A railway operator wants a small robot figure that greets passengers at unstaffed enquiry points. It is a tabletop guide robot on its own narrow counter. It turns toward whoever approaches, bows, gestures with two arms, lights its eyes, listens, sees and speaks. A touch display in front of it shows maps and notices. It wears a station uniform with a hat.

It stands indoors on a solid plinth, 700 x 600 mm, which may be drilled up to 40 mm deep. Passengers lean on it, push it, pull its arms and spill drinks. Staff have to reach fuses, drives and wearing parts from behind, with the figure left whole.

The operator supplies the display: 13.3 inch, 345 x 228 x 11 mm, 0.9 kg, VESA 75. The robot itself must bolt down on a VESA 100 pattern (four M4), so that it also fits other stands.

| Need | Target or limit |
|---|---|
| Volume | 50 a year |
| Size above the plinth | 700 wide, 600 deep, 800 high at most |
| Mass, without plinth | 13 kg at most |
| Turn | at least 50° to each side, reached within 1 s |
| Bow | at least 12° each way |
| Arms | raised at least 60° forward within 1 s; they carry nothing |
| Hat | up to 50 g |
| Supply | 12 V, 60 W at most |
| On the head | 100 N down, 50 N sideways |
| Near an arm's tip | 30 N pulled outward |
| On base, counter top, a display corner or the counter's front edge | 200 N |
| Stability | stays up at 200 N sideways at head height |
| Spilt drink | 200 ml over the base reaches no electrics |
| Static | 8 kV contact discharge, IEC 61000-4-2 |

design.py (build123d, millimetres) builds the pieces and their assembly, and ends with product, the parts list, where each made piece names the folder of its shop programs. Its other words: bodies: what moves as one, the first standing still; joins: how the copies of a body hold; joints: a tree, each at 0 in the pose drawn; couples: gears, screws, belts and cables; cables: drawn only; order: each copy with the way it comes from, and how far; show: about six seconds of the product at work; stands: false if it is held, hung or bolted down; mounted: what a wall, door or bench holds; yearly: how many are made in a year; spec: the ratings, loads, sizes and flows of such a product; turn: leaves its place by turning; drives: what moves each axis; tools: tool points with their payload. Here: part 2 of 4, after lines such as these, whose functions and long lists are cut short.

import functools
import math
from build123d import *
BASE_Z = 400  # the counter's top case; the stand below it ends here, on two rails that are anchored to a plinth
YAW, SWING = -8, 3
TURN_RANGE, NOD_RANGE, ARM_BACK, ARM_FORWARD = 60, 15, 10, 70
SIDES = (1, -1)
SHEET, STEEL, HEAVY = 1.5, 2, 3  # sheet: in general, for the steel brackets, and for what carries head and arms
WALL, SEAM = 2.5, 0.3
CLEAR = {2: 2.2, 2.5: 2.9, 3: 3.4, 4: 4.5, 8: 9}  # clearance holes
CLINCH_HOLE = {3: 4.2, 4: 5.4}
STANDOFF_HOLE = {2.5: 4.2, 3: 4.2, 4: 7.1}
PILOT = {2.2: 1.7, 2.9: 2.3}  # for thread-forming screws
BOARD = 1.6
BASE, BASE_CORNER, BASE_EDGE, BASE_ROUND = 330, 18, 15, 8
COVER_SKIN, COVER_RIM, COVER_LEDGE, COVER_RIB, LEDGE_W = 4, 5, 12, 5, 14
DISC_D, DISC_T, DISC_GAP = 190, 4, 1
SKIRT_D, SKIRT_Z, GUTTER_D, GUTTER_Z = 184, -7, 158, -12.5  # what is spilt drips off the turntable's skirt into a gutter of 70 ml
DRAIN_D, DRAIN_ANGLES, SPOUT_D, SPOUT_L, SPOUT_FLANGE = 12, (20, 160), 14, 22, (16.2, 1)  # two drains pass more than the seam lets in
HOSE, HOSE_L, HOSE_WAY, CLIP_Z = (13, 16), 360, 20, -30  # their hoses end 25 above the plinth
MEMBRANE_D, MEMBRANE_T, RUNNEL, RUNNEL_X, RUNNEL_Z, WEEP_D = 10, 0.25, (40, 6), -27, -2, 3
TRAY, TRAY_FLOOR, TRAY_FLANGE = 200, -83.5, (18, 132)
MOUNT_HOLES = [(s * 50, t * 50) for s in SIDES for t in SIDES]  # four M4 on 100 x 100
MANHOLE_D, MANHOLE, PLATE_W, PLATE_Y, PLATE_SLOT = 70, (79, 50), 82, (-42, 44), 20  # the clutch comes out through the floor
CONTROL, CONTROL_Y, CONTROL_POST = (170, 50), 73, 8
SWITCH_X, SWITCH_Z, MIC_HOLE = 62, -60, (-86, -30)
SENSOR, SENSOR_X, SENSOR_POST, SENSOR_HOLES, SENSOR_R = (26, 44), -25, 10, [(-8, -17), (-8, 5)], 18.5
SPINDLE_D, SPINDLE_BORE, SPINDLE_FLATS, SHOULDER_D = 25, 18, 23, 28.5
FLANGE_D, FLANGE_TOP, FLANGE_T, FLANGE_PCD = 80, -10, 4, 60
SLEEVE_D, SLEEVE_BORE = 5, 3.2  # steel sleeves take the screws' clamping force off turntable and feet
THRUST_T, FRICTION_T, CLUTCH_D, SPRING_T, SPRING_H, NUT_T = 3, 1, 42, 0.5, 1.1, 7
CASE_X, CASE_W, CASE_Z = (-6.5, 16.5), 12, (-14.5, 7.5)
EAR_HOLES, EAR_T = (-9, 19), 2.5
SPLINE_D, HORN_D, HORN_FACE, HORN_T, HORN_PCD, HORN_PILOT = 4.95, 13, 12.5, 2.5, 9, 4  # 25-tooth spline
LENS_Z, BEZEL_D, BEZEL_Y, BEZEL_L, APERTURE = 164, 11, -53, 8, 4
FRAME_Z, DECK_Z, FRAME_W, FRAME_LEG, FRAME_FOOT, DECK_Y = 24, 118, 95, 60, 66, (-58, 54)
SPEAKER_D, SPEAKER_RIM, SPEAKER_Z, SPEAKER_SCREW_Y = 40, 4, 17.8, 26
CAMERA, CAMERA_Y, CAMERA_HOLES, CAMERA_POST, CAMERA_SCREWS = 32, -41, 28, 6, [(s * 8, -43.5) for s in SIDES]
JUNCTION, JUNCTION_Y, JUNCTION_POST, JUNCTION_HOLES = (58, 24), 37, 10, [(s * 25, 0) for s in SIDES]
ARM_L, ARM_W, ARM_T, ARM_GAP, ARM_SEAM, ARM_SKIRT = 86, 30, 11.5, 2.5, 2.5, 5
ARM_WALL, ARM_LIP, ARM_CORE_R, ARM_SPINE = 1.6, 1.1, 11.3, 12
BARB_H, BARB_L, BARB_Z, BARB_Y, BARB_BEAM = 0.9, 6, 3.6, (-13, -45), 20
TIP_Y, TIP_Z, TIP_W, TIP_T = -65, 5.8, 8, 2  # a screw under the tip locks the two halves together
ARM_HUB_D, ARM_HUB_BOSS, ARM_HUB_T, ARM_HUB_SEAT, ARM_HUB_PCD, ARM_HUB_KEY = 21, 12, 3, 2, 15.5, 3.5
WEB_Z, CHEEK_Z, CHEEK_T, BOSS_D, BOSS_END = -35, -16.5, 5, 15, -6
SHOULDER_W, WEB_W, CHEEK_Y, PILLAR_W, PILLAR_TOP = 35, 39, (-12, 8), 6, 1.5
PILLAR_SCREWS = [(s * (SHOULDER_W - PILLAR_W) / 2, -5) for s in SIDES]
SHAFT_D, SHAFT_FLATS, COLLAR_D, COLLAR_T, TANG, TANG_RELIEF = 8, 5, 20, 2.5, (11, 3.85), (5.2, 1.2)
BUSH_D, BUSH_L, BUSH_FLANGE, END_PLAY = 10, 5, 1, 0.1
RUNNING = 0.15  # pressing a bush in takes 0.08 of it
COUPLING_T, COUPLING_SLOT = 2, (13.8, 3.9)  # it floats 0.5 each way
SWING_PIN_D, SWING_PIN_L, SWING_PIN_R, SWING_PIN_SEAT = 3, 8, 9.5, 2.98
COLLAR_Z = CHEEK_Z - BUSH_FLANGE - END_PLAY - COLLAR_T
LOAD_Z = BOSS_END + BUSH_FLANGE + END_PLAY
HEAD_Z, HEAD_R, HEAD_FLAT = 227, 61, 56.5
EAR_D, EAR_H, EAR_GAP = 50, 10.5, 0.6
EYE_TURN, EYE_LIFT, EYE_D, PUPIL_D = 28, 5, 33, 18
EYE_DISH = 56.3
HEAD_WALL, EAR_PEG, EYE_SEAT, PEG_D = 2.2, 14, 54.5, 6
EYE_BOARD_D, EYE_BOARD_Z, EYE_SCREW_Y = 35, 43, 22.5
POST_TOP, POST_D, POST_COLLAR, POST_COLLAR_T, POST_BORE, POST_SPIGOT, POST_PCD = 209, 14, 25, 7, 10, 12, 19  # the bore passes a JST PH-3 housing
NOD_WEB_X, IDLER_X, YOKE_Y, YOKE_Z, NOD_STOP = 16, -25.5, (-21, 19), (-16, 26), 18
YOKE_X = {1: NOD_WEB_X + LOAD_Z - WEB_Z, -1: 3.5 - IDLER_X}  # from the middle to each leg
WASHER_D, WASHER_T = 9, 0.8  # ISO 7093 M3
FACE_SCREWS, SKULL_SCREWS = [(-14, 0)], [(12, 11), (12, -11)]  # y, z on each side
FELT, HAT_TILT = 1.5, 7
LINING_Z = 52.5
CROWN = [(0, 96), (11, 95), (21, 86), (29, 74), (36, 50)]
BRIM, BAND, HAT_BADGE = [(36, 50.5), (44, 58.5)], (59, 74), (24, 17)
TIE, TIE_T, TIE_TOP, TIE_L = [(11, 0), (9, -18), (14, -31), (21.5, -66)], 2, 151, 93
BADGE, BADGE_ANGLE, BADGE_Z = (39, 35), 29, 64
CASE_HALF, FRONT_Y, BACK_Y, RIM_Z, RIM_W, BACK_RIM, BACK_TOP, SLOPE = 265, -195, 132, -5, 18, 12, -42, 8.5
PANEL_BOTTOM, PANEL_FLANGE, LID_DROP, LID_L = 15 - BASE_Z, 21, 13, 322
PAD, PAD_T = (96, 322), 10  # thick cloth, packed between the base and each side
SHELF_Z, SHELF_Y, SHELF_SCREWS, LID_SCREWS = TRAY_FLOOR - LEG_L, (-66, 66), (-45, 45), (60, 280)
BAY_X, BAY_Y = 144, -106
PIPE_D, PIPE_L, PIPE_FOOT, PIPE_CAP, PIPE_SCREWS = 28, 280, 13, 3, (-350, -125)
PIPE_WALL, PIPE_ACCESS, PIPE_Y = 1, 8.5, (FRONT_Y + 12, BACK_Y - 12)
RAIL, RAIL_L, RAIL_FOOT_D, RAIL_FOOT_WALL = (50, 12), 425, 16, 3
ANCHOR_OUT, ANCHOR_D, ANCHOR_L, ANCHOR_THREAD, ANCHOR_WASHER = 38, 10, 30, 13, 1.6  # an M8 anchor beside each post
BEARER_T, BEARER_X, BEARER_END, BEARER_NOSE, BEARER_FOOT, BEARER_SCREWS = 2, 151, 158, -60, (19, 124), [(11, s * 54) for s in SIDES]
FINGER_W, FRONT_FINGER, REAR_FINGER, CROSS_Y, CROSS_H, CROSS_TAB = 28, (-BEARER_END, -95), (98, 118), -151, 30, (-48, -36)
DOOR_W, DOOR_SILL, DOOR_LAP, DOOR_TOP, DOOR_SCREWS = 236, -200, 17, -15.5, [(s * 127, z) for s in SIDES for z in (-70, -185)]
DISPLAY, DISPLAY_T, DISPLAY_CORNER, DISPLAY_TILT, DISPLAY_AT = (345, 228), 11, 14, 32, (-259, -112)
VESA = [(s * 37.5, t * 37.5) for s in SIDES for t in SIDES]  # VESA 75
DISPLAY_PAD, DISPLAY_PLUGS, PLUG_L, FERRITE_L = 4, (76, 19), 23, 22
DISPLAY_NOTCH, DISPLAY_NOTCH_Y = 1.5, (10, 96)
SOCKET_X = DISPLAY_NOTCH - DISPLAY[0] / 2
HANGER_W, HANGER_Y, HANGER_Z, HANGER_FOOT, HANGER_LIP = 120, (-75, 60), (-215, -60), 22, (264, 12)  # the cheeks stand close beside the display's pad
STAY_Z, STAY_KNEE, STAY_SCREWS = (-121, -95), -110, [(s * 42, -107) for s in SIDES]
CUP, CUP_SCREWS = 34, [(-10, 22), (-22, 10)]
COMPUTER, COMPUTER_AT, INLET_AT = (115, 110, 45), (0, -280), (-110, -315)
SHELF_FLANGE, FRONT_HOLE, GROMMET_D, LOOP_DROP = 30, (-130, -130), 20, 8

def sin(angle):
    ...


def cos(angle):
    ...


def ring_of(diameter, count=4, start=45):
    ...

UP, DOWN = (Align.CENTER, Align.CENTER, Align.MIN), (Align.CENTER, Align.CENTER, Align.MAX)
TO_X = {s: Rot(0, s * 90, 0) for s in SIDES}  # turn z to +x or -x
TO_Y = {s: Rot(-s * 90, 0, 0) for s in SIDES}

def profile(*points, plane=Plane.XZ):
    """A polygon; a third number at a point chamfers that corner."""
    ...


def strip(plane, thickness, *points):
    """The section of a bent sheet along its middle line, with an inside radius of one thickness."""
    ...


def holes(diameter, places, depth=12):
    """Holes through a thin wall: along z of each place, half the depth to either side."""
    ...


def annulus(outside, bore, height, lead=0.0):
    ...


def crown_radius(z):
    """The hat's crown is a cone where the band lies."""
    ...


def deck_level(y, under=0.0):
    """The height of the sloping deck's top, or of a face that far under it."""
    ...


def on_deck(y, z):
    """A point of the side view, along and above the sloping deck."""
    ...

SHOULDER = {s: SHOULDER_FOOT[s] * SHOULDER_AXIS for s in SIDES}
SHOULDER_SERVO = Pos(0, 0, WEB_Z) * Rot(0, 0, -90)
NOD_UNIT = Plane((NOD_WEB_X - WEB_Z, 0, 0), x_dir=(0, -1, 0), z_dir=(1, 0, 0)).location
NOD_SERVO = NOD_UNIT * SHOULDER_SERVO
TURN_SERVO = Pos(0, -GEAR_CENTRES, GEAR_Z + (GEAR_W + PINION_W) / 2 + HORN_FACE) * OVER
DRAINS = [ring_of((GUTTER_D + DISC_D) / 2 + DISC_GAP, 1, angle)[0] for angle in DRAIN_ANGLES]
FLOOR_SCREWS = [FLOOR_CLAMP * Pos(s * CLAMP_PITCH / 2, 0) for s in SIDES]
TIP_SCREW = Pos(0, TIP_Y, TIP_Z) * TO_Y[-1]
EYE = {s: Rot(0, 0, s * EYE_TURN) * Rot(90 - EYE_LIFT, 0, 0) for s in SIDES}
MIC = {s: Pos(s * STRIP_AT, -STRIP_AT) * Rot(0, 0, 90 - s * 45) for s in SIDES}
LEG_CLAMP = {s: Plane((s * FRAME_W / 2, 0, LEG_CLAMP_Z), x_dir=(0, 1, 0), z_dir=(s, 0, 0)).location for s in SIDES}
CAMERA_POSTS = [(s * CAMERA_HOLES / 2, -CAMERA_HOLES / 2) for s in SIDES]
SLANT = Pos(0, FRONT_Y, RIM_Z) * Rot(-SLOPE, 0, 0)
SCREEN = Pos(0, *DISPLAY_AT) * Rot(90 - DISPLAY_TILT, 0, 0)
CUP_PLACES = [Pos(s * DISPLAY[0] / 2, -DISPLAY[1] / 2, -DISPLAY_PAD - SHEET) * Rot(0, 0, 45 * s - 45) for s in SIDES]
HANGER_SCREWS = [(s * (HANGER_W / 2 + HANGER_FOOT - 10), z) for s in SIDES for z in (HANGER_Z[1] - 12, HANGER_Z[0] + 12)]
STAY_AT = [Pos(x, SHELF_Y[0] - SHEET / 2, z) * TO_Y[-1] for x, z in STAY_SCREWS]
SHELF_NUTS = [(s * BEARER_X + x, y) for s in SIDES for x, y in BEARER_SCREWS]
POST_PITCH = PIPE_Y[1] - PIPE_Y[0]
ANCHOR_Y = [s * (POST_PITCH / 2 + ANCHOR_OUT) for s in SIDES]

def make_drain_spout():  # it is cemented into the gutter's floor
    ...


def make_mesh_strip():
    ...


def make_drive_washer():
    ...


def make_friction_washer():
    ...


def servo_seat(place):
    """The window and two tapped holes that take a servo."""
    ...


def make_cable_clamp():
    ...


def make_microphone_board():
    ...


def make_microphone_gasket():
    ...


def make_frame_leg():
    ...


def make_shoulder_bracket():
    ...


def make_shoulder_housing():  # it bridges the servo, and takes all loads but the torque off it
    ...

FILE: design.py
def make_bush():
    bore, outside = SHAFT_D / 2, BUSH_D / 2 + 0.04
    with BuildPart() as piece:
        revolve(profile((bore, -BUSH_FLANGE, 0.3), (outside + 1.5, -BUSH_FLANGE), (outside + 1.5, 0), (outside, 0), (outside, BUSH_L, 0.3), (bore, BUSH_L, 0.3)), Axis.Z)
    return piece.part


def make_arm_coupling():  # an Oldham ring: one slot takes two screw heads on the horn, the other the shaft's tang
    with BuildPart() as piece:
        with BuildSketch():
            Circle(COLLAR_D / 2)
            for turn in (0, 90):
                RectangleRounded(*COUPLING_SLOT, 1.1, rotation=turn, mode=Mode.SUBTRACT)
        extrude(amount=COUPLING_T)
    return piece.part


TANG_Z, ARM_SHAFT_END, NOD_SHAFT_END, ARM_FLATS_Z = COLLAR_Z - COUPLING_T, LOAD_Z + ARM_HUB_KEY, LOAD_Z + SHEET - 0.1, LOAD_Z - 0.3
SWING_NOTCH = (ARM_FORWARD + ARM_BACK) / 2 + 2


def drive_shaft(flats, end):
    """From the servo outward: tang, thrust collar, journal, and two flats with a tapped hole."""
    journal, collar, tang, thrust = (SHAFT_D - RUNNING) / 2, COLLAR_D / 2, TANG[0] / 2, COLLAR_Z + COLLAR_T
    with BuildPart() as shaft:
        revolve(profile((0, TANG_Z), (tang, TANG_Z), (tang, COLLAR_Z), (collar, COLLAR_Z, 0.3), (collar, thrust, 0.3), (journal, thrust), (journal, end, 0.3), (0, end)), Axis.Z)
        for s in SIDES:  # the tang's flanks, each with a lead-in
            flank = profile((s * (TANG[1] / 2 - 0.3), TANG_Z), (s * TANG[1] / 2, TANG_Z + 0.3), (s * TANG[1] / 2, COLLAR_Z), (s * collar, COLLAR_Z), (s * collar, TANG_Z))
            extrude(flank, collar, both=True, mode=Mode.SUBTRACT)
        holes(TANG_RELIEF[0], [Pos(0, 0, TANG_Z)], 2 * TANG_RELIEF[1])  # clears the horn's pilot
        with Locations(*[(s * ((SHAFT_FLATS - 0.1) / 2 + 2), 0, flats) for s in SIDES]):
            Box(4, 10, 10, align=UP, mode=Mode.SUBTRACT)
        holes(3, [Pos(0, 0, end)], 2 * 7.5)
    return shaft.part


def make_arm_shaft():
    with BuildPart() as piece:
        add(drive_shaft(ARM_FLATS_Z, ARM_SHAFT_END))
        with BuildSketch(Plane.XY.offset(COLLAR_Z)):  # the notch meets the housing's pin 3 degrees past each end of the swing
            SlotArc(Edge.make_circle(SWING_PIN_R, start_angle=270 - SWING_NOTCH, end_angle=270 + SWING_NOTCH), SWING_PIN_D + 0.4)
        extrude(amount=COLLAR_T, mode=Mode.SUBTRACT)
    return piece.part


def make_arm_hub():  # the screw draws the pocket's floor onto the shaft's end
    bore, boss, rim, face = CLEAR[3] / 2, ARM_HUB_BOSS / 2, ARM_HUB_D / 2, ARM_GAP + ARM_HUB_SEAT
    with BuildPart() as piece:
        revolve(profile((bore, LOAD_Z), (boss, LOAD_Z, 0.3), (boss, face - ARM_HUB_T), (rim, face - ARM_HUB_T, 0.3), (rim, face, 0.3), (bore, face)), Axis.Z)
        with BuildSketch(Plane.XY.offset(LOAD_Z)):
            RectangleRounded(SHAFT_FLATS, SHAFT_D, 1.1)
        extrude(amount=ARM_HUB_KEY, mode=Mode.SUBTRACT)
        holes(2.5, [Pos(*p, face) for p in ring_of(ARM_HUB_PCD)], 3 * ARM_HUB_T)
    return piece.part


def paddle(section):
    """An arm's half section, run along both sides and round both ends."""
    straight = ARM_L - ARM_W
    with BuildPart() as solid:
        revolve(section, Axis.Z, 180)
        mirror(about=Plane.XZ.offset(straight / 2))
        extrude(section, straight, dir=(0, -1, 0))
        extrude(section.mirror(Plane.YZ), straight, dir=(0, -1, 0))
    return solid.part


def arm_dome(inset, bottom):
    half = ARM_W / 2 - inset
    with BuildSketch(Plane.XZ) as sketch:
        with BuildLine():
            EllipticalCenterArc((0, ARM_SKIRT), half, ARM_T - ARM_SKIRT - inset, start_angle=0, arc_size=90)
            Polyline((half, ARM_SKIRT), (half, bottom), (0, bottom), (0, ARM_T - inset))
        make_face()
    return sketch.sketch


LIP_X, ARM_SCREW_Z = ARM_W / 2 - ARM_WALL - 0.25, ARM_HUB_SEAT + 3


def barb(side, y, room=0.0):
    """The section of a snap barb, with a ramp going in and a square ledge; with room, that of its groove."""
    root, tip, ledge = side * LIP_X, side * (LIP_X + BARB_H + room), BARB_Z - room
    return profile((root, ledge), (tip, ledge), (tip, BARB_Z + 0.2 + room), (root, ARM_SKIRT + 5 * room), plane=Plane.XZ.offset(-y))


def make_inner_arm():
    half, straight = ARM_W / 2, ARM_L - ARM_W
    with BuildSketch(Plane.XZ) as section:
        Polygon((0, 0), (half, 0), (half, ARM_SEAM), (LIP_X, ARM_SEAM), (LIP_X, ARM_SKIRT), (LIP_X - ARM_LIP, ARM_SKIRT), (LIP_X - ARM_LIP, ARM_SEAM), (0, ARM_SEAM), align=None)
        fillet(section.vertices().sort_by_distance((half, 0, 0))[0], 2.3)
    with BuildPart() as core:  # a solid head and a spine carry the arm, under the outer half
        with BuildSketch() as plan:
            Circle(ARM_CORE_R)
            with Locations((0, -straight / 2)):
                SlotCenterToCenter(straight, ARM_SPINE, rotation=90)
            fillet(plan.vertices().filter_by(lambda v: -ARM_CORE_R < v.Y < -1), 8)
            with Locations((0, TIP_Y)):
                Rectangle(TIP_W, ARM_SPINE, align=(Align.CENTER, Align.MIN))
        extrude(amount=ARM_T)
        add(paddle(arm_dome(ARM_WALL + 0.4, 1)), mode=Mode.INTERSECT)
    with BuildPart() as piece:
        add(paddle(section.sketch))
        add(core.part)
        for s, y in ((s, y) for s in SIDES for y in BARB_Y):  # a slot under each barb lets the lip spring
            extrude(barb(s, y), BARB_L / 2, both=True)
            with Locations((s * (LIP_X - ARM_LIP / 2), y, ARM_SEAM + 0.5)):
                Box(ARM_LIP + 0.4, BARB_BEAM, 0.8, align=DOWN, mode=Mode.SUBTRACT)
        with Locations((0, TIP_Y, ARM_SEAM)):  # the lip makes way for the outer half's lug
            Box(TIP_W + 0.6, ARM_W, ARM_T, align=(Align.CENTER, Align.MAX, Align.MIN), mode=Mode.SUBTRACT)
        holes(PILOT[2.2], [TIP_SCREW], 2 * 9)
        holes(ARM_HUB_D + 0.3, [Pos()], 2 * ARM_HUB_SEAT)
        holes(6.5, [Pos()], 2 * ARM_T)
        with Locations(*[(*p, ARM_T) for p in ring_of(ARM_HUB_PCD)]):
            CounterBoreHole(CLEAR[2.5] / 2, 2.6, ARM_T - ARM_SCREW_Z)
    return piece.part


def make_outer_arm():
    """With the tip's screw out, a blade in the seam spreads it off its barbs."""
    with BuildPart() as room:
        add(paddle(arm_dome(ARM_WALL, 0)))
        lug = profile((TIP_Y, ARM_SEAM, 0.5), (TIP_Y, ARM_T), (-ARM_L, ARM_T), (-ARM_L, ARM_SEAM), plane=Plane.YZ)
        extrude(lug, TIP_W / 2, both=True, mode=Mode.SUBTRACT)
    with BuildPart() as piece:
        add(paddle(arm_dome(0, ARM_SEAM)))
        add(room.part, mode=Mode.SUBTRACT)
        for s, y in ((s, y) for s in SIDES for y in BARB_Y):
            extrude(barb(s, y, 0.1), BARB_L / 2 + 0.5, both=True, mode=Mode.SUBTRACT)
        holes(2.4, [TIP_SCREW], 3 * TIP_T)
        with Locations(TIP_SCREW * Pos(0, 0, TIP_T)):  # the screw's head is sunk under the tip
            Cylinder(2.3, 6, align=UP, mode=Mode.SUBTRACT)
    return piece.part


# ---------------------------------------------------------------- neck and head
def make_neck_post():
    length, bore, spigot, collar, waist, t = POST_TOP - DECK_Z, POST_BORE / 2, POST_SPIGOT / 2, POST_COLLAR / 2, POST_D / 2, POST_COLLAR_T
    lower = [(bore, -HEAVY, 0.5), (spigot, -HEAVY, 0.3), (spigot, 0), (collar, 0, 0.3), (collar, t), (waist, t + 5)]  # each spigot lines its hole for the leads
    upper = [(r, length - z, *lead) for r, z, *lead in lower[::-1]]
    with BuildPart() as piece:
        revolve(profile(*lower, *upper), Axis.Z)
        holes(3, [Pos(*p, z) for p in ring_of(POST_PCD) for z in (0, length)], 2 * 6)
    return piece.part


def make_nod_bracket():
    base, drive, idler, half, wide = POST_TOP - HEAD_Z + STEEL / 2, NOD_WEB_X - STEEL / 2, IDLER_X + STEEL / 2, 13, WEB_W / 2
    web = [(half, base + 4), (wide, base + 4 + wide - half), (wide, -CHEEK_Y[0]), (CASE_W / 2 + 2, EAR_HOLES[1] + 4)]
    with BuildPart() as piece:
        extrude(strip(Plane.XZ, STEEL, (idler, 8), (idler, base), (drive, base), (drive, 0)), half, both=True)
        chamfer(piece.edges().filter_by(Axis.X).group_by(Axis.Z)[-1], 6)  # a driver passes these corners to the housing's screws
        extrude(profile(*web, *[(-y, z) for y, z in web[::-1]], plane=Plane.YZ.offset(drive)), STEEL / 2, both=True)
        servo_seat(NOD_SERVO)
        holes(POST_SPIGOT + 0.2, [Pos(0, 0, base)], 4)
        holes(CLEAR[3], [Pos(*p, base) for p in ring_of(POST_PCD)] + [NOD_UNIT * Pos(*p, WEB_Z) for p in PILLAR_SCREWS], 5)
        holes(CLINCH_HOLE[3], [Pos(idler, 0, 0) * TO_X[1]], 4)
    return piece.part


def make_nod_shaft():  # the screw draws the yoke onto the shoulders of the flats
    return drive_shaft(LOAD_Z, NOD_SHAFT_END)


HEAD_SCREWS = [Pos(s * (YOKE_X[s] + SHEET), y, z) * TO_X[s] for y, z in FACE_SCREWS + SKULL_SCREWS for s in SIDES]


def make_yoke():
    (drive, idler), top = (s * (YOKE_X[s] + SHEET / 2) for s in SIDES), YOKE_Z[1] + SHEET / 2
    with BuildPart() as piece:
        extrude(strip(Plane.XZ.offset(-sum(YOKE_Y) / 2), SHEET, (idler, YOKE_Z[0]), (idler, top), (drive, top), (drive, YOKE_Z[0])), (YOKE_Y[1] - YOKE_Y[0]) / 2, both=True)
        fillet(piece.edges().filter_by(Axis.X).group_by(Axis.Z)[0], 5)
        with BuildSketch(Plane(NOD_UNIT * Pos(0, 0, LOAD_Z))):  # keyed on the shaft's flats
            Circle(SHAFT_D / 2)
            Rectangle(SHAFT_FLATS + 0.1, SHAFT_D + 1, mode=Mode.INTERSECT)
        extrude(amount=SHEET, mode=Mode.SUBTRACT)
        holes(BUSH_D, [Pos(idler, 0, 0) * TO_X[1]], 4)
        holes(CLINCH_HOLE[3], HEAD_SCREWS, 4)
        holes(16, [Pos(0, sum(YOKE_Y) / 2, top)], 4)
    return piece.part


JOURNAL_L, JOURNAL_HEAD = YOKE_X[-1] + BUSH_L + IDLER_X + 0.7, 1


def make_nod_journal():
    shaft, bore = (SHAFT_D - RUNNING) / 2, CLEAR[3] / 2
    with BuildPart() as piece:
        revolve(profile((bore, 0), (shaft, 0, 0.4), (shaft, JOURNAL_L), (5, JOURNAL_L), (5, JOURNAL_L + JOURNAL_HEAD, 0.3), (bore, JOURNAL_L + JOURNAL_HEAD)), Axis.Z)
    return piece.part


def head_ball(inset=0.0):
    with BuildPart() as ball:
        Sphere(HEAD_R - inset, rotation=(0, 90, 0))
        Box(2 * (HEAD_FLAT - inset), 2 * HEAD_R, 2 * HEAD_R, mode=Mode.INTERSECT)
    return ball.part


def head_half(side, screws):
    """The face (side -1) or the back of the head: a hollow ball with bosses that reach in to the yoke."""
    with BuildPart() as room:
        add(head_ball(HEAD_WALL))
        with Locations(*screws):
            Cylinder(4.8, HEAD_R, align=UP, mode=Mode.SUBTRACT)
        if side < 0:  # a light baffle and two bosses behind each eye
            with Locations(*[EYE[s] * Pos(0, 0, EYE_BOARD_Z) for s in SIDES]):
                Cylinder(EYE_D / 2 + 1.5, 20, align=UP, mode=Mode.SUBTRACT)
                with Locations(*[(0, t * EYE_SCREW_Y) for t in SIDES]):
                    Cylinder(3, 20, align=UP, mode=Mode.SUBTRACT)
    with BuildPart() as half:
        add(head_ball())
        add(room.part, mode=Mode.SUBTRACT)
        split(bisect_by=Plane.XZ.offset(-side * 0.1), keep=Keep.TOP if side < 0 else Keep.BOTTOM)
        if side < 0:  # the lip that enters the back of the head
            r = HEAD_R - HEAD_WALL
            lip = profile((r + 0.8, -4), (r + 0.8, -0.3), (r - 0.35, -0.3), (r - 0.5, 3.5), (r - 1.8, 3.5), (r - 1.8, -4), plane=Plane.XY)
            revolve(lip.rotate(Axis.Y, -140), Axis.Y, 100)
        with BuildSketch(Plane.XY.offset(-HEAD_R - 1)):  # the slot's ends stop the nod on the post
            SlotCenterToCenter(2 * (HEAD_R - HEAD_WALL - 2) * sin(NOD_STOP), POST_D + 2, rotation=90)
        extrude(amount=12, mode=Mode.SUBTRACT)
        holes(EAR_PEG, [Pos(s * HEAD_FLAT, 0, 0) * TO_X[s] for s in SIDES])
        holes(CLEAR[3], screws)
        with Locations(*[place * Pos(0, 0, WALL) for place in screws]):
            Cylinder(3.2, HEAD_R, align=UP, mode=Mode.SUBTRACT)
    return half.part


def make_face_shell():
    with BuildPart() as piece:
        add(head_half(-1, HEAD_SCREWS[:2]))
        with Locations(*[EYE[s] * Pos(0, 0, EYE_SEAT) for s in SIDES]):
            Cylinder(EYE_D / 2 + 0.1, 10, align=UP, mode=Mode.SUBTRACT)
            Cylinder(EYE_D / 2 - 1.2, EYE_SEAT - EYE_BOARD_Z + 1, align=DOWN, mode=Mode.SUBTRACT)
        holes(PILOT[2.2], [EYE[s] * Pos(0, t * EYE_SCREW_Y, EYE_BOARD_Z) for s in SIDES for t in SIDES], 2 * 6.5)
    return piece.part


def make_rear_head_shell():
    return head_half(1, HEAD_SCREWS[2:])


def make_ear():
    rim, peg, catch = EAR_D / 2, EAR_PEG / 2 - 0.15, -HEAD_WALL

    def dome(inset, bottom):
        with BuildSketch(Plane.XZ) as sketch:
            with BuildLine():
                EllipticalCenterArc((0, 3.5), rim - inset, EAR_GAP + EAR_H - 3.5 - inset, start_angle=0, arc_size=90)
                Polyline((rim - inset, 3.5), (rim - inset, bottom), (0, bottom), (0, EAR_GAP + EAR_H - inset))
            make_face()
        return sketch.sketch

    with BuildPart() as piece:
        revolve(dome(0, EAR_GAP), Axis.Z)
        revolve(dome(2, 0), Axis.Z, mode=Mode.SUBTRACT)
        revolve(profile((21, 0), (23.2, 0), (23.2, 4.5), (21, 6.8)), Axis.Z)  # seats on the head's flat
        for turn in (0, 90):  # a blade reaches each finger through these gaps
            Box(EAR_D, 6, 2 * EAR_GAP, rotation=(0, 0, turn), mode=Mode.SUBTRACT)
        # four snap fingers, with 20 degrees going in and a square ledge
        revolve(profile((peg, 10), (peg, catch - 0.1), (peg + 0.85, catch - 0.1), (peg + 0.85, catch - 1), (peg - 0.2, catch - 3.9), (peg - 1.2, catch - 3.9), (peg - 1.2, 10)), Axis.Z)
        with Locations((0, 0, 7)):
            for turn in (45, -45):
                Box(EAR_PEG + 4, 4.5, 14, rotation=(0, 0, turn), align=DOWN, mode=Mode.SUBTRACT)
    return piece.part


def make_eye_ring():
    rim = EYE_D / 2
    edge = round(math.sqrt(HEAD_R**2 - rim**2), 1)
    with BuildPart() as piece:
        revolve(profile((PEG_D / 2, EYE_SEAT - 1), (PEG_D, EYE_SEAT - 1), (PEG_D, EYE_SEAT), (rim, EYE_SEAT, 0.3), (rim, edge), (rim - 0.8, edge), (PUPIL_D / 2 + 0.5, EYE_DISH), (PEG_D / 2, EYE_DISH)), Axis.Z)
    return piece.part


def make_eye_centre():
    rim, peg, top = PUPIL_D / 2, PEG_D / 2 - 0.05, HEAD_R - 0.8
    with BuildPart() as piece:
        with BuildSketch(Plane.XZ):
            with BuildLine():
                Polyline((0, top), (0, EYE_SEAT - 1), (peg - 0.3, EYE_SEAT - 1), (peg, EYE_SEAT - 0.7), (peg, EYE_DISH), (rim, EYE_DISH), (rim, top - 0.7))
                TangentArc((0, top), (rim, top - 0.7), tangent=(1, 0))
            make_face()
        revolve(axis=Axis.Z)
    return piece.part


def make_eye_board():
    with BuildPart() as piece:
        with BuildSketch() as outline:
            Circle(EYE_BOARD_D / 2)
            SlotCenterToCenter(2 * EYE_SCREW_Y, 8, rotation=90)
            fillet(outline.vertices().filter_by(lambda v: abs(v.Y) < EYE_BOARD_D / 2 and abs(v.X) < 5), 1)
        extrude(amount=BOARD)
        holes(2.7, [Pos(0, t * EYE_SCREW_Y) for t in SIDES])
    return piece.part


# ---------------------------------------------------------------- costume
def crown_outline(inset, past=0):
    points = [(max(r - inset * k, 0), z - inset * math.sqrt(1 - k * k)) for (r, z), k in zip(CROWN, (0, 0.3, 0.75, 0.95))]
    bottom = CROWN[-1][1] - past
    foot = (crown_radius(bottom) - inset * 1.05, bottom)
    with BuildSketch(Plane.XZ) as sketch:
        with BuildLine():
            Spline(points, tangents=((1, 0), Vector(foot) - Vector(points[-1])))
            Polyline(points[-1], foot, (0, bottom), points[0])
        make_face()
    return sketch.sketch


def make_hat_crown():
    with BuildPart() as piece:
        revolve(crown_outline(0), Axis.Z)
        revolve(crown_outline(FELT, 1), Axis.Z, mode=Mode.SUBTRACT)
    return piece.part


def make_hat_lining():
    with BuildPart() as piece:
        Sphere(HEAD_R + FELT)
        Sphere(HEAD_R, mode=Mode.SUBTRACT)
        split(bisect_by=Plane.XY.offset(LINING_Z))
    return piece.part


def make_hat_brim():
    (r0, z0), (r1, z1) = BRIM
    across = FELT * math.hypot(r1 - r0, z1 - z0) / (z1 - z0)
    with BuildPart() as piece:
        revolve(profile((r0 - 0.7, z0), (r0 - 0.7 + across, z0), (r1 - 0.7 + across, z1), (r1 - 0.7, z1)), Axis.Z)
    return piece.part


def make_hat_band():
    inner = [(crown_radius(z), z) for z in BAND]
    with BuildPart() as piece:
        revolve(profile(*inner, *[(r + 0.85, z) for r, z in inner[::-1]]), Axis.Z)
    return piece.part


def make_hat_badge():
    half, high = HAT_BADGE[0] / 2, HAT_BADGE[1] / 2
    with BuildPart() as piece:
        with BuildSketch() as outline:  # a shield: arched above, round below
            with BuildLine():
                ThreePointArc((-half, high - 2.5), (0, high), (half, high - 2.5))
                Line((half, high - 2.5), (half, 0))
                EllipticalCenterArc((0, 0), half, high, start_angle=180, arc_size=180)
                Line((-half, 0), (-half, high - 2.5))
            make_face()
            fillet(outline.vertices().group_by(Axis.Y)[-1], 3)
        extrude(amount=FELT)
    return piece.part


def make_tie():
    with BuildPart() as piece:
        with BuildSketch() as outline:
            Polygon(*[(-x, y) for x, y in TIE], (0, -TIE_L), *TIE[::-1], align=None)
            fillet(outline.vertices(), 1.5)
        extrude(amount=TIE_T)
    return piece.part


def make_name_badge():
    with BuildPart() as piece:
        with BuildSketch():
            RectangleRounded(*BADGE, 2)
        extrude(amount=SHEET)
    return piece.part


def make_badge_tape():
    with BuildPart() as piece:
        Box(18, 24, 2, align=UP)
    return piece.part


# ---------------------------------------------------------------- counter and display
def end_panel(y, inward, top, rim):
    """Front or back of the counter: a rim along the top, and a flange down each side."""
    mid, side = y + inward * SHEET / 2, CASE_HALF - SHEET / 2
    toe, height = y + inward * PANEL_FLANGE, top - 2 * SHEET - PANEL_BOTTOM
    with BuildPart() as panel:
        extrude(strip(Plane.XY.offset(PANEL_BOTTOM), SHEET, (-side, toe), (-side, mid), (side, mid), (side, toe)), height, dir=(0, 0, 1))
        extrude(strip(Plane.YZ, SHEET, (mid, top - 8), (mid, top - SHEET / 2), (y + inward * rim, top - SHEET / 2)), CASE_HALF - 2 * SHEET, both=True)
        holes(CLINCH_HOLE[4], [Pos(s * side, y + inward * 12, z) * TO_X[1] for s in SIDES for z in PIPE_SCREWS], 4)
    return panel.part


def make_counter_front():
    with BuildPart() as piece:
        add(end_panel(FRONT_Y, 1, RIM_Z, RIM_W))
        holes(CLEAR[4], [Pos(x, FRONT_Y, z) * TO_Y[1] for x, z in HANGER_SCREWS])
        holes(GROMMET_D, [Pos(FRONT_HOLE[0], FRONT_Y, FRONT_HOLE[1]) * TO_Y[1]])
    return piece.part


def make_counter_back():
    with BuildPart() as piece:
        add(end_panel(BACK_Y, -1, BACK_TOP, BACK_RIM))
        holes(CLEAR[4], [Pos(COMPUTER_AT[0] + x, BACK_Y, COMPUTER_AT[1] + z) * TO_Y[1] for x, z in VESA])
        holes(8.2, [Pos(INLET_AT[0], BACK_Y, INLET_AT[1]) * TO_Y[1]])
        with BuildSketch(Plane.XZ.offset(-BACK_Y)):  # doorway to the tray's hatch
            with Locations((0, DOOR_SILL)):
                RectangleRounded(DOOR_W, -DOOR_SILL, 6, align=(Align.CENTER, Align.MIN))
        extrude(amount=PANEL_FLANGE, mode=Mode.SUBTRACT)
        holes(CLINCH_HOLE[4], [Pos(x, BACK_Y, z) * TO_Y[1] for x, z in DOOR_SCREWS])
    return piece.part

def make_counter_door():
    with BuildPart() as piece:
        with BuildSketch(Plane.XZ.offset(-BACK_Y)):
            with Locations((0, DOOR_TOP)):
                RectangleRounded(DOOR_W + 2 * DOOR_LAP, DOOR_TOP - DOOR_SILL + DOOR_LAP, 5, align=(Align.CENTER, Align.MAX))
            with Locations((SWITCH_X, SWITCH_Z)):  # a finger reaches the staff switch through this
                SlotOverall(70, 22, mode=Mode.SUBTRACT)
        extrude(amount=-SHEET)
        holes(CLEAR[4], [Pos(x, BACK_Y, z) * TO_Y[1] for x, z in DOOR_SCREWS])
    return piece.part


SIDE_SCREWS = [(y, SHELF_Z - 12) for y in SHELF_SCREWS] + [tuple((SLANT * Pos(0, y, -LID_DROP - 12)).position)[1:] for y in LID_SCREWS]


def make_counter_left_side():
    x, start, length = CASE_HALF + SHEET / 2, RIM_W + 5, 285
    edge = lambda y: RIM_Z - (y - FRONT_Y) * sin(SLOPE) / cos(SLOPE) - 2 * SHEET / cos(SLOPE)
    with BuildPart() as piece:
        extrude(profile((FRONT_Y, PANEL_BOTTOM), (BACK_Y, PANEL_BOTTOM), (BACK_Y, edge(BACK_Y)), (FRONT_Y, edge(FRONT_Y)), plane=Plane.YZ.offset(x)), SHEET / 2, both=True)
        section = strip(Plane(SLANT * Pos(0, start + length / 2, 0) * TO_Y[-1]), SHEET, (x, -8), (x, -SHEET / 2), (x - RIM_W, -SHEET / 2))
        extrude(section, length / 2, both=True)
        holes(CLEAR[4], [Pos(x, y, z) * TO_X[1] for y, z in SIDE_SCREWS + [(y, z) for y in PIPE_Y for z in PIPE_SCREWS]])
    return piece.part


def make_counter_right_side():
    with BuildPart() as piece:
        add(make_counter_left_side())
        mirror(about=Plane.YZ, mode=Mode.REPLACE)
    return piece.part


def make_counter_shelf():  # a beam narrower than the tray, whose screws stay free from below
    mid, side = SHELF_Z - SHEET / 2, CASE_HALF - SHEET / 2
    (front, back), toe, side_toe = SHELF_Y, SHELF_Z - SHELF_FLANGE, SHELF_Z - PANEL_FLANGE
    with BuildPart() as piece:
        extrude(strip(Plane.YZ, SHEET, (front, toe), (front, mid), (back, mid), (back, toe)), CASE_HALF - 2 * SHEET, both=True)
        extrude(strip(Plane.XZ, SHEET, (-side, side_toe), (-side, mid), (side, mid), (side, side_toe)), back - 8, both=True)
        holes(CLINCH_HOLE[4], [Pos(s * side, y, z) * TO_X[1] for s in SIDES for y, z in SIDE_SCREWS[:2]], 4)
        holes(CLEAR[4], [Pos(*p, mid) for p in MOUNT_HOLES])
        holes(CLINCH_HOLE[4], [Pos(*p, mid) for p in SHELF_NUTS])
        holes(CLINCH_HOLE[4], STAY_AT, 4)
        holes(HOSE_WAY, [Pos(*p, mid) for p in DRAINS])
        holes(8, [Pos(0, back - PLATE_Y[1]) * at for at in FLOOR_SCREWS], 4)  # a driver reaches the floor clamp through these
        with BuildSketch(Plane.XY.offset(mid)):  # the tray's floor plate and the clutch come out through this
            with Locations((0, PLATE_Y[0] - 2)):
                RectangleRounded(PLATE_W + 3, PLATE_Y[1] - PLATE_Y[0] + 7, 2, align=(Align.CENTER, Align.MIN))
        extrude(amount=SHEET, both=True, mode=Mode.SUBTRACT)
    return piece.part


def make_cover_bearer():
    """It stands on the shelf: its edge carries the deck, and its two fingers the cover's corners"""
    front, (neck, nape), foot, low = FRONT_FINGER[1], REAR_FINGER, SHELF_Z + BEARER_T / 2, SHELF_Z + 2 * BEARER_T
    top, rim, (toe, length) = -COVER_LEDGE, BACK_TOP + 0.5, BEARER_FOOT
    with BuildPart() as piece:
        with BuildSketch(Plane.YZ) as outline:
            Polygon((-BEARER_END, top), (-BEARER_END, BEARER_NOSE), (-length / 2 - 4, low), (nape, low), (nape, rim), (BEARER_END, rim), (BEARER_END, top),
                    (neck, top), (neck, deck_level(neck, SHEET)), (front, deck_level(front, SHEET)), (front, top), align=None)
            fillet(outline.vertices().filter_by(lambda v: v.X != front), 2)
            with Locations((CROSS_Y, sum(CROSS_TAB) / 2)):
                Rectangle(BEARER_T + 0.2, CROSS_TAB[1] - CROSS_TAB[0] + 0.2, mode=Mode.SUBTRACT)
        extrude(amount=BEARER_T / 2, both=True)
        extrude(strip(Plane.XZ, BEARER_T, (0, low + 4), (0, foot), (toe, foot)), length / 2, both=True)
        holes(CLEAR[4], [Pos(*p, foot) for p in BEARER_SCREWS])
    return piece.part


def make_cross_bearer():
    """Its tabs sit in both bearers; it carries the front of the deck, and the cover's front edge on a finger"""
    end, top, (low, high) = BEARER_X - BEARER_T / 2, deck_level(CROSS_Y + BEARER_T / 2, SHEET), CROSS_TAB
    half = [(FINGER_W / 2, -COVER_LEDGE), (FINGER_W / 2, top), (end, top), (end, high), (end + 2 * BEARER_T, high, 0.8), (end + 2 * BEARER_T, low, 0.8), (end, low), (end, top - CROSS_H)]
    with BuildPart() as piece:
        extrude(profile(*half, *[(-x, *rest) for x, *rest in half[::-1]], plane=Plane.XZ.offset(-CROSS_Y)), BEARER_T / 2, both=True)
    return piece.part


def deck_outline(z):
    """The sloping deck, with a bay for the tray and slots for the bearers' fingers."""
    along = lambda y: on_deck(y, deck_level(y))[0]
    with BuildSketch(Plane.XY.offset(z)) as sketch:
        with Locations((0, 6)):
            Rectangle(2 * CASE_HALF - 4 * SHEET, LID_L, align=(Align.CENTER, Align.MIN))
        with Locations((0, along(BAY_Y))):
            RectangleRounded(2 * BAY_X, LID_L, 2, align=(Align.CENTER, Align.MIN), mode=Mode.SUBTRACT)
        for front, back in (FRONT_FINGER, (REAR_FINGER[0] - 2, BEARER_END)):
            with Locations(*[(s * BEARER_X, along((front + back) / 2)) for s in SIDES]):
                Rectangle(BEARER_T + 1.5, along(back) - along(front) + 2, mode=Mode.SUBTRACT)
        with Locations((0, along(CROSS_Y))):
            Rectangle(FINGER_W + 2, BEARER_T + 1.5, mode=Mode.SUBTRACT)
    return sketch.sketch


def make_counter_deck():
    """It reaches the back panel, and a wall along each side of its bay closes the space up to the base cover"""
    side, mid, back, inner, outer = CASE_HALF - SHEET / 2, -SHEET / 2, 6 + LID_L + 1.5 * SHEET, BEARER_X + 4, CASE_HALF - 7
    wall, start, end = BAY_X - 1.5 * SHEET, on_deck(BAY_Y + 4, deck_level(BAY_Y + 4))[0], 6 + LID_L
    top, step, rim = -COVER_LEDGE - 1, BACK_Y - BACK_RIM - 1.5, BACK_TOP - SHEET - 1
    outline = [(start, 4), (end, 4), on_deck(BACK_Y - 2 * SHEET, rim), on_deck(step, rim), on_deck(step, top), on_deck(BAY_Y + 7, top)]
    with BuildPart() as piece:
        extrude(deck_outline(-SHEET), SHEET)
        for s in SIDES:
            extrude(strip(Plane.XZ.offset(-sum(LID_SCREWS) / 2), SHEET, (s * side, -PANEL_FLANGE), (s * side, mid), (s * (side - 6), mid)), (LID_SCREWS[1] - LID_SCREWS[0]) / 2 + 25, both=True)
            extrude(strip(Plane.YZ.offset(s * (inner + outer) / 2), SHEET, (back, -15), (back, mid), (back - 6, mid)), (outer - inner) / 2, both=True)
            extrude(strip(Plane.XZ.offset(-(start + end) / 2), SHEET, (s * wall, 4), (s * wall, mid), (s * (BAY_X + 2), mid)), (end - start) / 2, both=True)
            extrude(profile(*outline, plane=Plane.YZ.offset(s * wall)), SHEET / 2, both=True)
        holes(CLINCH_HOLE[4], [Pos(s * side, y, -12) * TO_X[1] for s in SIDES for y in LID_SCREWS], 4)
    return piece.part


def make_deck_cloth():
    with BuildPart() as piece:
        extrude(deck_outline(0), 1)
    return piece.part


def make_deck_pad():
    with BuildPart() as piece:
        with BuildSketch():
            RectangleRounded(*PAD, 5)
        extrude(amount=PAD_T)
    return piece.part


def make_counter_post():
    with BuildPart() as piece:
        add(annulus(PIPE_D, PIPE_D - 2 * PIPE_WALL, PIPE_L))
        for diameter, side in ((CLEAR[4], -1), (PIPE_ACCESS, 1)):  # the screw's head passes the outer wall
            holes(diameter, [Pos(side * PIPE_D / 2, 0, BASE_Z + z - PIPE_FOOT) * TO_X[1] for z in PIPE_SCREWS])
    return piece.part


def make_foot_rail():
    """Two posts are welded onto it, and beside each an anchor bolt holds it down"""
    top, (width, height) = PIPE_FOOT - SHEET / 2, RAIL
    side, toe = (width - SHEET) / 2, PIPE_FOOT - height
    with BuildPart() as piece:
        extrude(strip(Plane.XZ, SHEET, (-side, toe), (-side, top), (side, top), (side, toe)), RAIL_L / 2, both=True)
        holes(6, [Pos(0, s * POST_PITCH / 2, top) for s in SIDES])  # each post drains through these
        holes(CLEAR[8], [Pos(0, y, top) for y in ANCHOR_Y])
    return piece.part


def make_rail_foot():  # the anchor bolt draws the rail down on it
    return annulus(RAIL_FOOT_D, RAIL_FOOT_D - 2 * RAIL_FOOT_WALL, PIPE_FOOT - SHEET)


CHEEK_X, HANGER_HALF = (HANGER_W - SHEET) / 2, (HANGER_Z[1] - HANGER_Z[0]) / 2


def panel_foot(side, y, to):
    """The section of a cheek's foot, which lies on the front panel at y; the cheek leaves it as far as to."""
    return strip(Plane.XY.offset(sum(HANGER_Z) / 2), SHEET, (side * (HANGER_W / 2 + HANGER_FOOT), y), (side * CHEEK_X, y), (side * CHEEK_X, to))


def make_display_bracket():
    """A plate between two cheeks, which stand on the front panel in line with the stay behind it"""
    wall, (low, high), bottom, (lip_w, lip_h) = FRONT_Y - SHEET / 2, HANGER_Y, 2 - DISPLAY[1] / 2, HANGER_LIP
    plate = SCREEN * Pos(0, 0, -DISPLAY_PAD - SHEET / 2)
    root = [tuple((plate * Pos(0, y, -4)).position)[1:] for y in (high, low)]
    with BuildPart() as piece:
        extrude(strip(Plane(plate * Pos(0, (low + high) / 2) * TO_Y[-1]), SHEET, (-CHEEK_X, -4), (-CHEEK_X, 0), (CHEEK_X, 0), (CHEEK_X, -4)), (high - low) / 2, both=True)
        for s in SIDES:
            extrude(panel_foot(s, wall, wall - 4), HANGER_HALF, both=True)
            extrude(profile(*root, *[(wall - 4, z) for z in HANGER_Z], plane=Plane.YZ.offset(s * CHEEK_X)), SHEET / 2, both=True)
        with BuildSketch(Plane(plate)):  # wings for the corner cups
            with Locations((0, bottom)):
                RectangleRounded(DISPLAY[0] - 4, CUP, 4, align=(Align.CENTER, Align.MIN))
                Rectangle(HANGER_W - 4 * SHEET, low - bottom, align=(Align.CENTER, Align.MIN))
        extrude(amount=SHEET / 2, both=True)
        extrude(strip(Plane(plate * Plane.YZ.location), SHEET, (bottom + 2, 0), (bottom - 1.5 * SHEET, 0), (bottom - 1.5 * SHEET, -lip_h)), lip_w / 2, both=True)  # a lip stiffens them
        holes(CLEAR[4], [plate * Pos(*p) for p in VESA], 4)
        holes(CLINCH_HOLE[4], [Pos(x, wall, z) * TO_Y[1] for x, z in HANGER_SCREWS], 4)
        holes(CLINCH_HOLE[3], [SCREEN * place * Pos(*p) for place in CUP_PLACES for p in CUP_SCREWS], 4)
    return piece.part


def make_display_stay():
    """Its two cheeks lead what presses on the display through the front panel to the shelf"""
    wall, back, (low, high) = FRONT_Y + 1.5 * SHEET, SHELF_Y[0] - SHEET, STAY_Z
    with BuildPart() as piece:
        extrude(strip(Plane.XY.offset((low + high) / 2), SHEET, (-CHEEK_X, back - 4), (-CHEEK_X, back), (CHEEK_X, back), (CHEEK_X, back - 4)), (high - low) / 2, both=True)
        for s in SIDES:
            extrude(panel_foot(s, wall, wall + 4), HANGER_HALF, both=True)
            cheek = profile((wall + 4, HANGER_Z[0]), (back - 4, low), (back - 4, high), (STAY_KNEE, high), (wall + 4, HANGER_Z[1]), plane=Plane.YZ.offset(s * CHEEK_X))
            extrude(cheek, SHEET / 2, both=True)
        holes(CLEAR[4], [Pos(x, wall, z) * TO_Y[1] for x, z in HANGER_SCREWS] + STAY_AT, 4)
    return piece.part


def make_corner_cup():
    wall, round_ = 5, DISPLAY_CORNER + 0.5
    with BuildPart() as piece:
        with BuildSketch(Plane.XY.offset(-3)) as outline:
            Polygon((-CUP, -wall), (wall, -wall), (wall, CUP), (-CUP / 2, CUP), (-CUP, CUP / 2), align=None)
            fillet(outline.vertices().sort_by_distance((wall, -wall, 0))[0], round_ + wall - 4)
        extrude(amount=3 + SHEET + DISPLAY_PAD + DISPLAY_T - 3)
        with BuildSketch():
            with Locations((0.5, -0.5)):
                RectangleRounded(3 * CUP, 3 * CUP, 6, align=(Align.MAX, Align.MIN))
        extrude(amount=20, mode=Mode.SUBTRACT)
        holes(CLEAR[3], [Pos(*p) for p in CUP_SCREWS])
    return piece.part


# ---------------------------------------------------------------- bought parts
def make_servo_case():
    """The screw that holds the horn on its spline is left out"""
    with BuildPart() as piece:
        with Locations((sum(CASE_X) / 2, 0, CASE_Z[0])):
            Box(CASE_X[1] - CASE_X[0], CASE_W, CASE_Z[1] - CASE_Z[0], align=UP)
        fillet(piece.edges().filter_by(Axis.Z), 1)
        with BuildSketch():
            with Locations((sum(EAR_HOLES) / 2, 0)):
                RectangleRounded(32, CASE_W - 2, 2)
        extrude(amount=EAR_T)
        with Locations((0, 0, CASE_Z[0])):
            Cylinder(2, 2, align=DOWN)
        holes(5, [Pos(0, 0, CASE_Z[1])], 2 * 6)
        holes(CLEAR[2], [Pos(x, 0) for x in EAR_HOLES])
    return piece.part


def make_servo_horn():
    hub, disc = CASE_Z[1] + 0.1, HORN_FACE - HORN_T
    with BuildPart() as piece:
        revolve(profile((0, hub - 6), (SPLINE_D / 2, hub - 6), (SPLINE_D / 2, hub), (3.25, hub), (3.25, disc), (HORN_D / 2, disc), (HORN_D / 2, HORN_FACE),
                        (HORN_PILOT / 2 - 0.02, HORN_FACE), (HORN_PILOT / 2 - 0.02, HORN_FACE + 1, 0.3), (0, HORN_FACE + 1)), Axis.Z)
        holes(2, [Pos(*p, HORN_FACE) for p in ring_of(HORN_PCD, start=0)], 2 * HORN_T)
    return piece.part


def make_disc_spring():
    """As fitted, a quarter of the way to flat and on the rising part of its curve; 1.3 high when free."""
    with BuildPart() as piece:
        revolve(profile((12.75, 0), (13.75, 0), (19.8, SPRING_H - SPRING_T), (19.8, SPRING_H), (18.8, SPRING_H), (12.75, SPRING_T)), Axis.Z)
    return piece.part


def make_locknut():
    with BuildPart() as piece:
        revolve(profile((SPINDLE_D / 2, 0), (19, 0), (19, NUT_T - 1.7), (16, NUT_T), (SPINDLE_D / 2, NUT_T)), Axis.Z)
        with PolarLocations(19, 4):
            Box(4, 5, 3 * NUT_T, mode=Mode.SUBTRACT)
    return piece.part


def make_speaker():
    with BuildPart() as piece:
        revolve(profile((0, 3), (6, 3), (16.5, 0), (SPEAKER_D / 2, 0), (SPEAKER_D / 2, SPEAKER_RIM), (17, SPEAKER_RIM), (11, 9), (11, 16, 0.6), (0, 16)), Axis.Z)
    return piece.part


def make_camera():
    with BuildPart() as piece:
        Box(CAMERA, CAMERA, 1.2, align=UP)
        Box(13, 13, 4, align=UP)
        revolve(profile((0, 3), (6, 3), (6, 7.5), (3.7, 11.5), (2.8, 16), (0, 16)), Axis.Z)  # M12 cone lens
        with Locations((0, -6)):
            Box(9, 4, 4, align=DOWN)
        holes(CLEAR[2.5], [Pos(x, s * y) for x, y in CAMERA_POSTS for s in SIDES])
    return piece.part


def make_rocker_switch():
    with BuildPart() as piece:
        Box(21, 15, 2, align=UP)
        Box(19, 12.7, 11, align=DOWN)
        extrude(profile((-8.3, 2), (8.3, 2), (8.3, 5), (-8.3, 3)), 5, both=True)
        with Locations(*[(s * 3.5, 0) for s in SIDES]):
            Box(0.8, 4.8, 17, align=DOWN)
    return piece.part


def make_power_inlet():  # for a 5.5 x 2.1 plug
    with BuildPart() as piece:
        revolve(profile((0, -13), (3.25, -13), (3.25, -8), (4, -8), (4, 0), (5, 0), (5, 2), (2.85, 2), (2.85, -7), (0, -7)), Axis.Z)
    return piece.part


def make_display():
    with BuildPart() as piece:
        with BuildSketch():
            RectangleRounded(*DISPLAY, DISPLAY_CORNER)
        extrude(amount=DISPLAY_T)
        fillet(piece.edges().group_by(Axis.Z)[-1], 2)
        with Locations((0, 0, DISPLAY_T)):
            Box(294, 166, 2, mode=Mode.SUBTRACT)  # 13.3 inch screen
        Box(100, 100, DISPLAY_PAD, align=DOWN)
        holes(4, [Pos(*p, -DISPLAY_PAD) for p in VESA], 2 * 7)
        with Locations(*[(s * DISPLAY[0] / 2, sum(DISPLAY_NOTCH_Y) / 2) for s in SIDES]):  # the case is cut back beside the sockets and the keys
            Box(2 * DISPLAY_NOTCH, DISPLAY_NOTCH_Y[1] - DISPLAY_NOTCH_Y[0], 3 * DISPLAY_T, mode=Mode.SUBTRACT)
        with Locations(*[(SOCKET_X, y, DISPLAY_T / 2) for y in DISPLAY_PLUGS]):
            Box(2 * 7, 8, 3, mode=Mode.SUBTRACT)
    return piece.part


def make_display_plug():
    with BuildPart() as piece:
        Box(7, 12, 16, align=UP)
        fillet(piece.edges().filter_by(Axis.Z), 2)
        Cylinder(2.6, PLUG_L, align=UP)
        with Locations(*[(0, 0, PLUG_L - 2.2 * k) for k in range(3)]):  # ribs of the strain relief
            Cylinder(3.2, 1.5, align=DOWN)
        Box(3.04, 8.04, 7, align=DOWN)
    return piece.part


def make_ferrite():
    with BuildPart() as piece:
        with Locations((0, 0, 2)):
            add(annulus(12, 4.5, FERRITE_L - 4, 0.6))
        add(annulus(7, 4.5, FERRITE_L))  # a collar at each end
        with BuildSketch(Plane.XY.offset(FERRITE_L / 2)):  # four sunk panels between ribs
            Circle(7)
            Circle(5.5, mode=Mode.SUBTRACT)
            for turn in (0, 90):
                Rectangle(15, 3, rotation=turn, mode=Mode.SUBTRACT)
        extrude(amount=4.5, both=True, mode=Mode.SUBTRACT)
    return piece.part


def make_computer():
    with BuildPart() as piece:
        with BuildSketch():
            RectangleRounded(*COMPUTER[:2], 8)
        extrude(amount=COMPUTER[2])
        with Locations((0, 0, COMPUTER[2])), GridLocations(8, 1, 12, 1):
            Box(4, 2 * COMPUTER[1], 2 * 8, mode=Mode.SUBTRACT)
        holes(4, [Pos(*p) for p in VESA], 2 * 8)
    return piece.part


@functools.cache
def grommet(hole, wall, sheet=SHEET):
    neck = hole / 2
    with BuildPart() as piece:
        revolve(profile((neck - wall, -sheet - 1.5), (neck + wall, -sheet - 1.5), (neck + wall, -sheet), (neck, -sheet), (neck, 0), (neck + wall, 0), (neck + wall, 1.5), (neck - wall, 1.5)), Axis.Z)
    return piece.part


def make_edge_clip():
    """Its tie is drawn tight round two leads."""
    with BuildPart() as piece:
        with Locations((0, 0, -LOOP_DROP + 3)):
            Box(10, 7, LOOP_DROP + 4, align=UP)
        Box(10, SHEET - 0.06, LOOP_DROP, align=UP, mode=Mode.SUBTRACT)
        with BuildSketch(Plane.XZ):
            with Locations((0, -LOOP_DROP)):
                SlotOverall(12.6, 6.6)
                SlotOverall(10.2, 4.2, mode=Mode.SUBTRACT)
        extrude(amount=2.3, both=True)
    return piece.part


def make_corner_guard():
    size, wall, drop = 28, 6, 14
    with BuildPart() as piece:
        with Locations((-wall, -wall, wall)):
            Box(size + wall, size + wall, drop + wall, align=(Align.MIN, Align.MIN, Align.MAX))
        fillet(piece.edges(), 2.5)
        Box(2 * size, 2 * size, 2 * drop, align=(Align.MIN, Align.MIN, Align.MAX), mode=Mode.SUBTRACT)
    return piece.part


def make_post_cap():
    bore = PIPE_D / 2 - PIPE_WALL
    with BuildPart() as piece:
        revolve(profile((0, -PIPE_CAP), (PIPE_D / 2, -PIPE_CAP, 1), (PIPE_D / 2, 0), (bore + 0.3, 0), (bore + 0.3, 12, 0.8), (10.5, 12), (10.5, 0), (0, 0)), Axis.Z)
    return piece.part


def make_anchor():
    with BuildPart() as piece:
        Cylinder(ANCHOR_D / 2, ANCHOR_L, align=DOWN)
        Cylinder(ANCHOR_D / 2 + 1, 1, align=DOWN)  # its lip lies flush with the plinth
        holes(8, [Pos()], 2 * ANCHOR_THREAD)
    return piece.part


def make_anchor_bolt():
    with BuildPart() as piece:
        Cylinder(4, 25, align=DOWN)
        chamfer(piece.edges().group_by(Axis.Z)[0], 0.9)
        with BuildSketch():
            RegularPolygon(6.5, 6, major_radius=False)
        extrude(amount=5.3)
    return piece.part


def make_drain_hose():
    """Its top is stretched over the spout."""
    (bore, outside), grip, stretch = (d / 2 for d in HOSE), GUTTER_Z - SPOUT_L + BASE_EDGE, (SPOUT_D - HOSE[0]) / 2 - 0.1
    line = [(0, -HOSE_L), (0, grip - 3), (stretch, grip), (stretch, 0)]
    with BuildPart() as piece:
        revolve(profile(*[(outside + r, z) for r, z in line], *[(bore + r, z) for r, z in line[::-1]]), Axis.Z)
    return piece.part


def make_hose_clip():  # its two tabs are left out
    return annulus(HOSE[1] + 2, HOSE[1] + 0.4, 8)


def make_microphone_membrane():
    with BuildPart() as piece:
        Cylinder(MEMBRANE_D / 2, MEMBRANE_T, align=DOWN)
    return piece.part


@functools.cache
def screw(d, length, head, height, key=0.0, domed=True):
    with BuildPart() as piece:
        Cylinder(d / 2, length, align=DOWN)
        chamfer(piece.edges().group_by(Axis.Z)[0], 0.12 * d)
        Cylinder(head / 2, height, align=UP)
        fillet(piece.edges().group_by(Axis.Z)[-1], height * (0.8 if domed else 0.1))
        with BuildSketch(Plane.XY.offset(height)):
            if key:
                RegularPolygon(key / 2, 6, major_radius=False)
            else:
                Rectangle(d, 0.5)
                Rectangle(0.5, d)
        extrude(amount=-0.55 * height, mode=Mode.SUBTRACT)
    return piece.part


def cap_screw(d, length):
    return screw(d, length, {2: 3.8, 3: 5.5}[d], d, {2: 1.5, 3: 2.5}[d], False)


def button_screw(d, length):
    return screw(d, length, *{2.5: (4.7, 1.4, 1.5), 3: (5.7, 1.65, 2), 4: (7.6, 2.2, 2.5)}[d])


def tapping_screw(d, length):
    return screw(d, length, *{2.2: (4.2, 1.8), 2.9: (5.5, 2.4)}[d])


@functools.cache
def clinch_nut(d):
    outside, height = {3: (6.3, 1.5), 4: (7.9, 2)}[d]
    with BuildPart() as piece:
        Cylinder(outside / 2, height, align=UP)
        Cylinder(CLINCH_HOLE[d] / 2, 0.9, align=DOWN)
        holes(d, [Pos()])
    return piece.part


@functools.cache
def standoff(d, length):
    return annulus(STANDOFF_HOLE[d], d, length)


@functools.cache
def insert(d, length):
    with BuildPart() as piece:
        Cylinder((d + 1) / 2, length, align=DOWN)
        holes(d, [Pos()], 3 * length)
    return piece.part


def make_inlet_nut():
    with BuildPart() as piece:
        with BuildSketch():
            RegularPolygon(6.5, 6, major_radius=False)
            Circle(4, mode=Mode.SUBTRACT)
        extrude(amount=4)
    return piece.part


def dowel(d, length):
    with BuildPart() as piece:
        Cylinder(d / 2, length, align=UP)
        chamfer(piece.edges().filter_by(GeomType.CIRCLE), d / 10)
    return piece.part


# ---------------------------------------------------------------- assembly
PLINTH = Pos(0, 0, ANCHOR_L)  # its top; the anchors are sunk in it
GROUND = PLINTH * Pos(0, 0, BASE_Z)
BODY = GROUND * Rot(0, 0, YAW)
HEAD = BODY * Pos(0, 0, HEAD_Z)
HAT = HEAD * Rot(-HAT_TILT, 0, 0)
JOINT = {s: BODY * SHOULDER[s] for s in SIDES}
ARM = {s: JOINT[s] * Rot(0, 0, -s * SWING) for s in SIDES}
TRAY_TOP, TRAY_UNDER = (GROUND * Pos(0, 0, z) for z in (TRAY_FLOOR, TRAY_FLOOR - SHEET))
PLATE_UNDER = TRAY_UNDER * Pos(0, 0, -SHEET)
CONTROL_AT, SENSOR_AT = TRAY_UNDER * Pos(0, CONTROL_Y, CONTROL_POST), PLATE_UNDER * Pos(SENSOR_X, 0, SENSOR_POST)
JUNCTION_AT = BODY * Pos(0, JUNCTION_Y, DECK_Z - HEAVY + JUNCTION_POST)
MIC_AT = [GROUND * MIC[s] * Pos(0, 0, -COVER_LEDGE - BOARD) for s in SIDES]
EYE_AT = [HEAD * EYE[s] * Pos(0, 0, EYE_BOARD_Z - BOARD) for s in SIDES]
CLAMP_AT = [BODY * LEG_CLAMP[s] for s in SIDES]
UNITS, SHAFTS = ([*[at[s] for s in SIDES], HEAD * NOD_UNIT] for at in (JOINT, ARM))  # left arm, right arm, nod
CASES = [GROUND * TURN_SERVO, HEAD * NOD_SERVO, *[JOINT[s] * SHOULDER_SERVO for s in SIDES]]
HORNS = [*CASES[:2], *[ARM[s] * SHOULDER_SERVO for s in SIDES]]
BEZEL_AT = BODY * Pos(0, BEZEL_Y, LENS_Z) * TO_Y[-1]
SCREEN_AT, DECK_AT = GROUND * SCREEN, GROUND * SLANT * Pos(0, 0, -LID_DROP)
COMPUTER_PLACE = GROUND * Pos(COMPUTER_AT[0], BACK_Y - SHEET, COMPUTER_AT[1]) * TO_Y[-1]
INLET_PLACE = GROUND * Pos(INLET_AT[0], BACK_Y, INLET_AT[1]) * TO_Y[1]
EDGE_CLIP_AT = GROUND * Pos(FRONT_HOLE[0], SHELF_Y[0], SHELF_Z - SHELF_FLANGE)
FERRITE_AT = SCREEN_AT * Plane((-DISPLAY[0] / 2 - 22, 40, 0), z_dir=(1, 0.9, -0.25)).location
POSTS = [PLINTH * Pos(s * (CASE_HALF + SHEET + PIPE_D / 2), y, PIPE_FOOT) * Rot(0, 0, 90 - 90 * s) for s in SIDES for y in PIPE_Y]
POST_SEAT = PIPE_D / 2 - math.sqrt((PIPE_D / 2 - PIPE_WALL) ** 2 - 3.8**2)  # where the rim of an M4 head meets the bore
RAILS = [PLINTH * Pos(s * (CASE_HALF + SHEET + PIPE_D / 2), sum(PIPE_Y) / 2) * Rot(0, 0, 90 - 90 * s) for s in SIDES]
ANCHORS = [at * Pos(0, y) for at in RAILS for y in ANCHOR_Y]
DOOR_AT = [GROUND * Pos(x, BACK_Y, z) * TO_Y[1] for x, z in DOOR_SCREWS]
BAND_MIDDLE, BAND_LEAN = sum(BAND) / 2, math.degrees(math.atan2(crown_radius(0) - crown_radius(1), 1))


def on_side(s, y, z, out=0):
    return GROUND * Pos(s * (CASE_HALF + SHEET + out), y, z) * TO_X[s]


if __name__ == "__main__":
    mesh_strip, drive_washer, friction_washer, cable_clamp = make_mesh_strip(), make_drive_washer(), make_friction_washer(), make_cable_clamp()
    microphone_board, microphone_gasket, eye_board = make_microphone_board(), make_microphone_gasket(), make_eye_board()
    servo_case, servo_horn, bush = make_servo_case(), make_servo_horn(), make_bush()
    shoulder_bracket, shoulder_housing, arm_coupling, arm_shaft = make_shoulder_bracket(), make_shoulder_housing(), make_arm_coupling(), make_arm_shaft()
    arm_hub, inner_arm, outer_arm = make_arm_hub(), make_inner_arm(), make_outer_arm()
    cover_bearer, deck_pad, foot_rail, rail_foot, anchor, anchor_bolt = make_cover_bearer(), make_deck_pad(), make_foot_rail(), make_rail_foot(), make_anchor(), make_anchor_bolt()
    drain_spout, drain_hose, hose_clip, membrane = make_drain_spout(), make_drain_hose(), make_hose_clip(), make_microphone_membrane()
    large_washer, anchor_washer = annulus(WASHER_D, 3.2, WASHER_T), annulus(16, 8.4, ANCHOR_WASHER)
    turntable_sleeve, foot_sleeve = (annulus(SLEEVE_D, SLEEVE_BORE, length) for length in (-FLANGE_TOP - DISC_T, FRAME_Z))
    frame_leg, ear, eye_ring, eye_centre = make_frame_leg(), make_ear(), make_eye_ring(), make_eye_centre()
    post, post_cap, corner_guard, corner_cup, display_plug = make_counter_post(), make_post_cap(), make_corner_guard(), make_corner_cup(), make_display_plug()
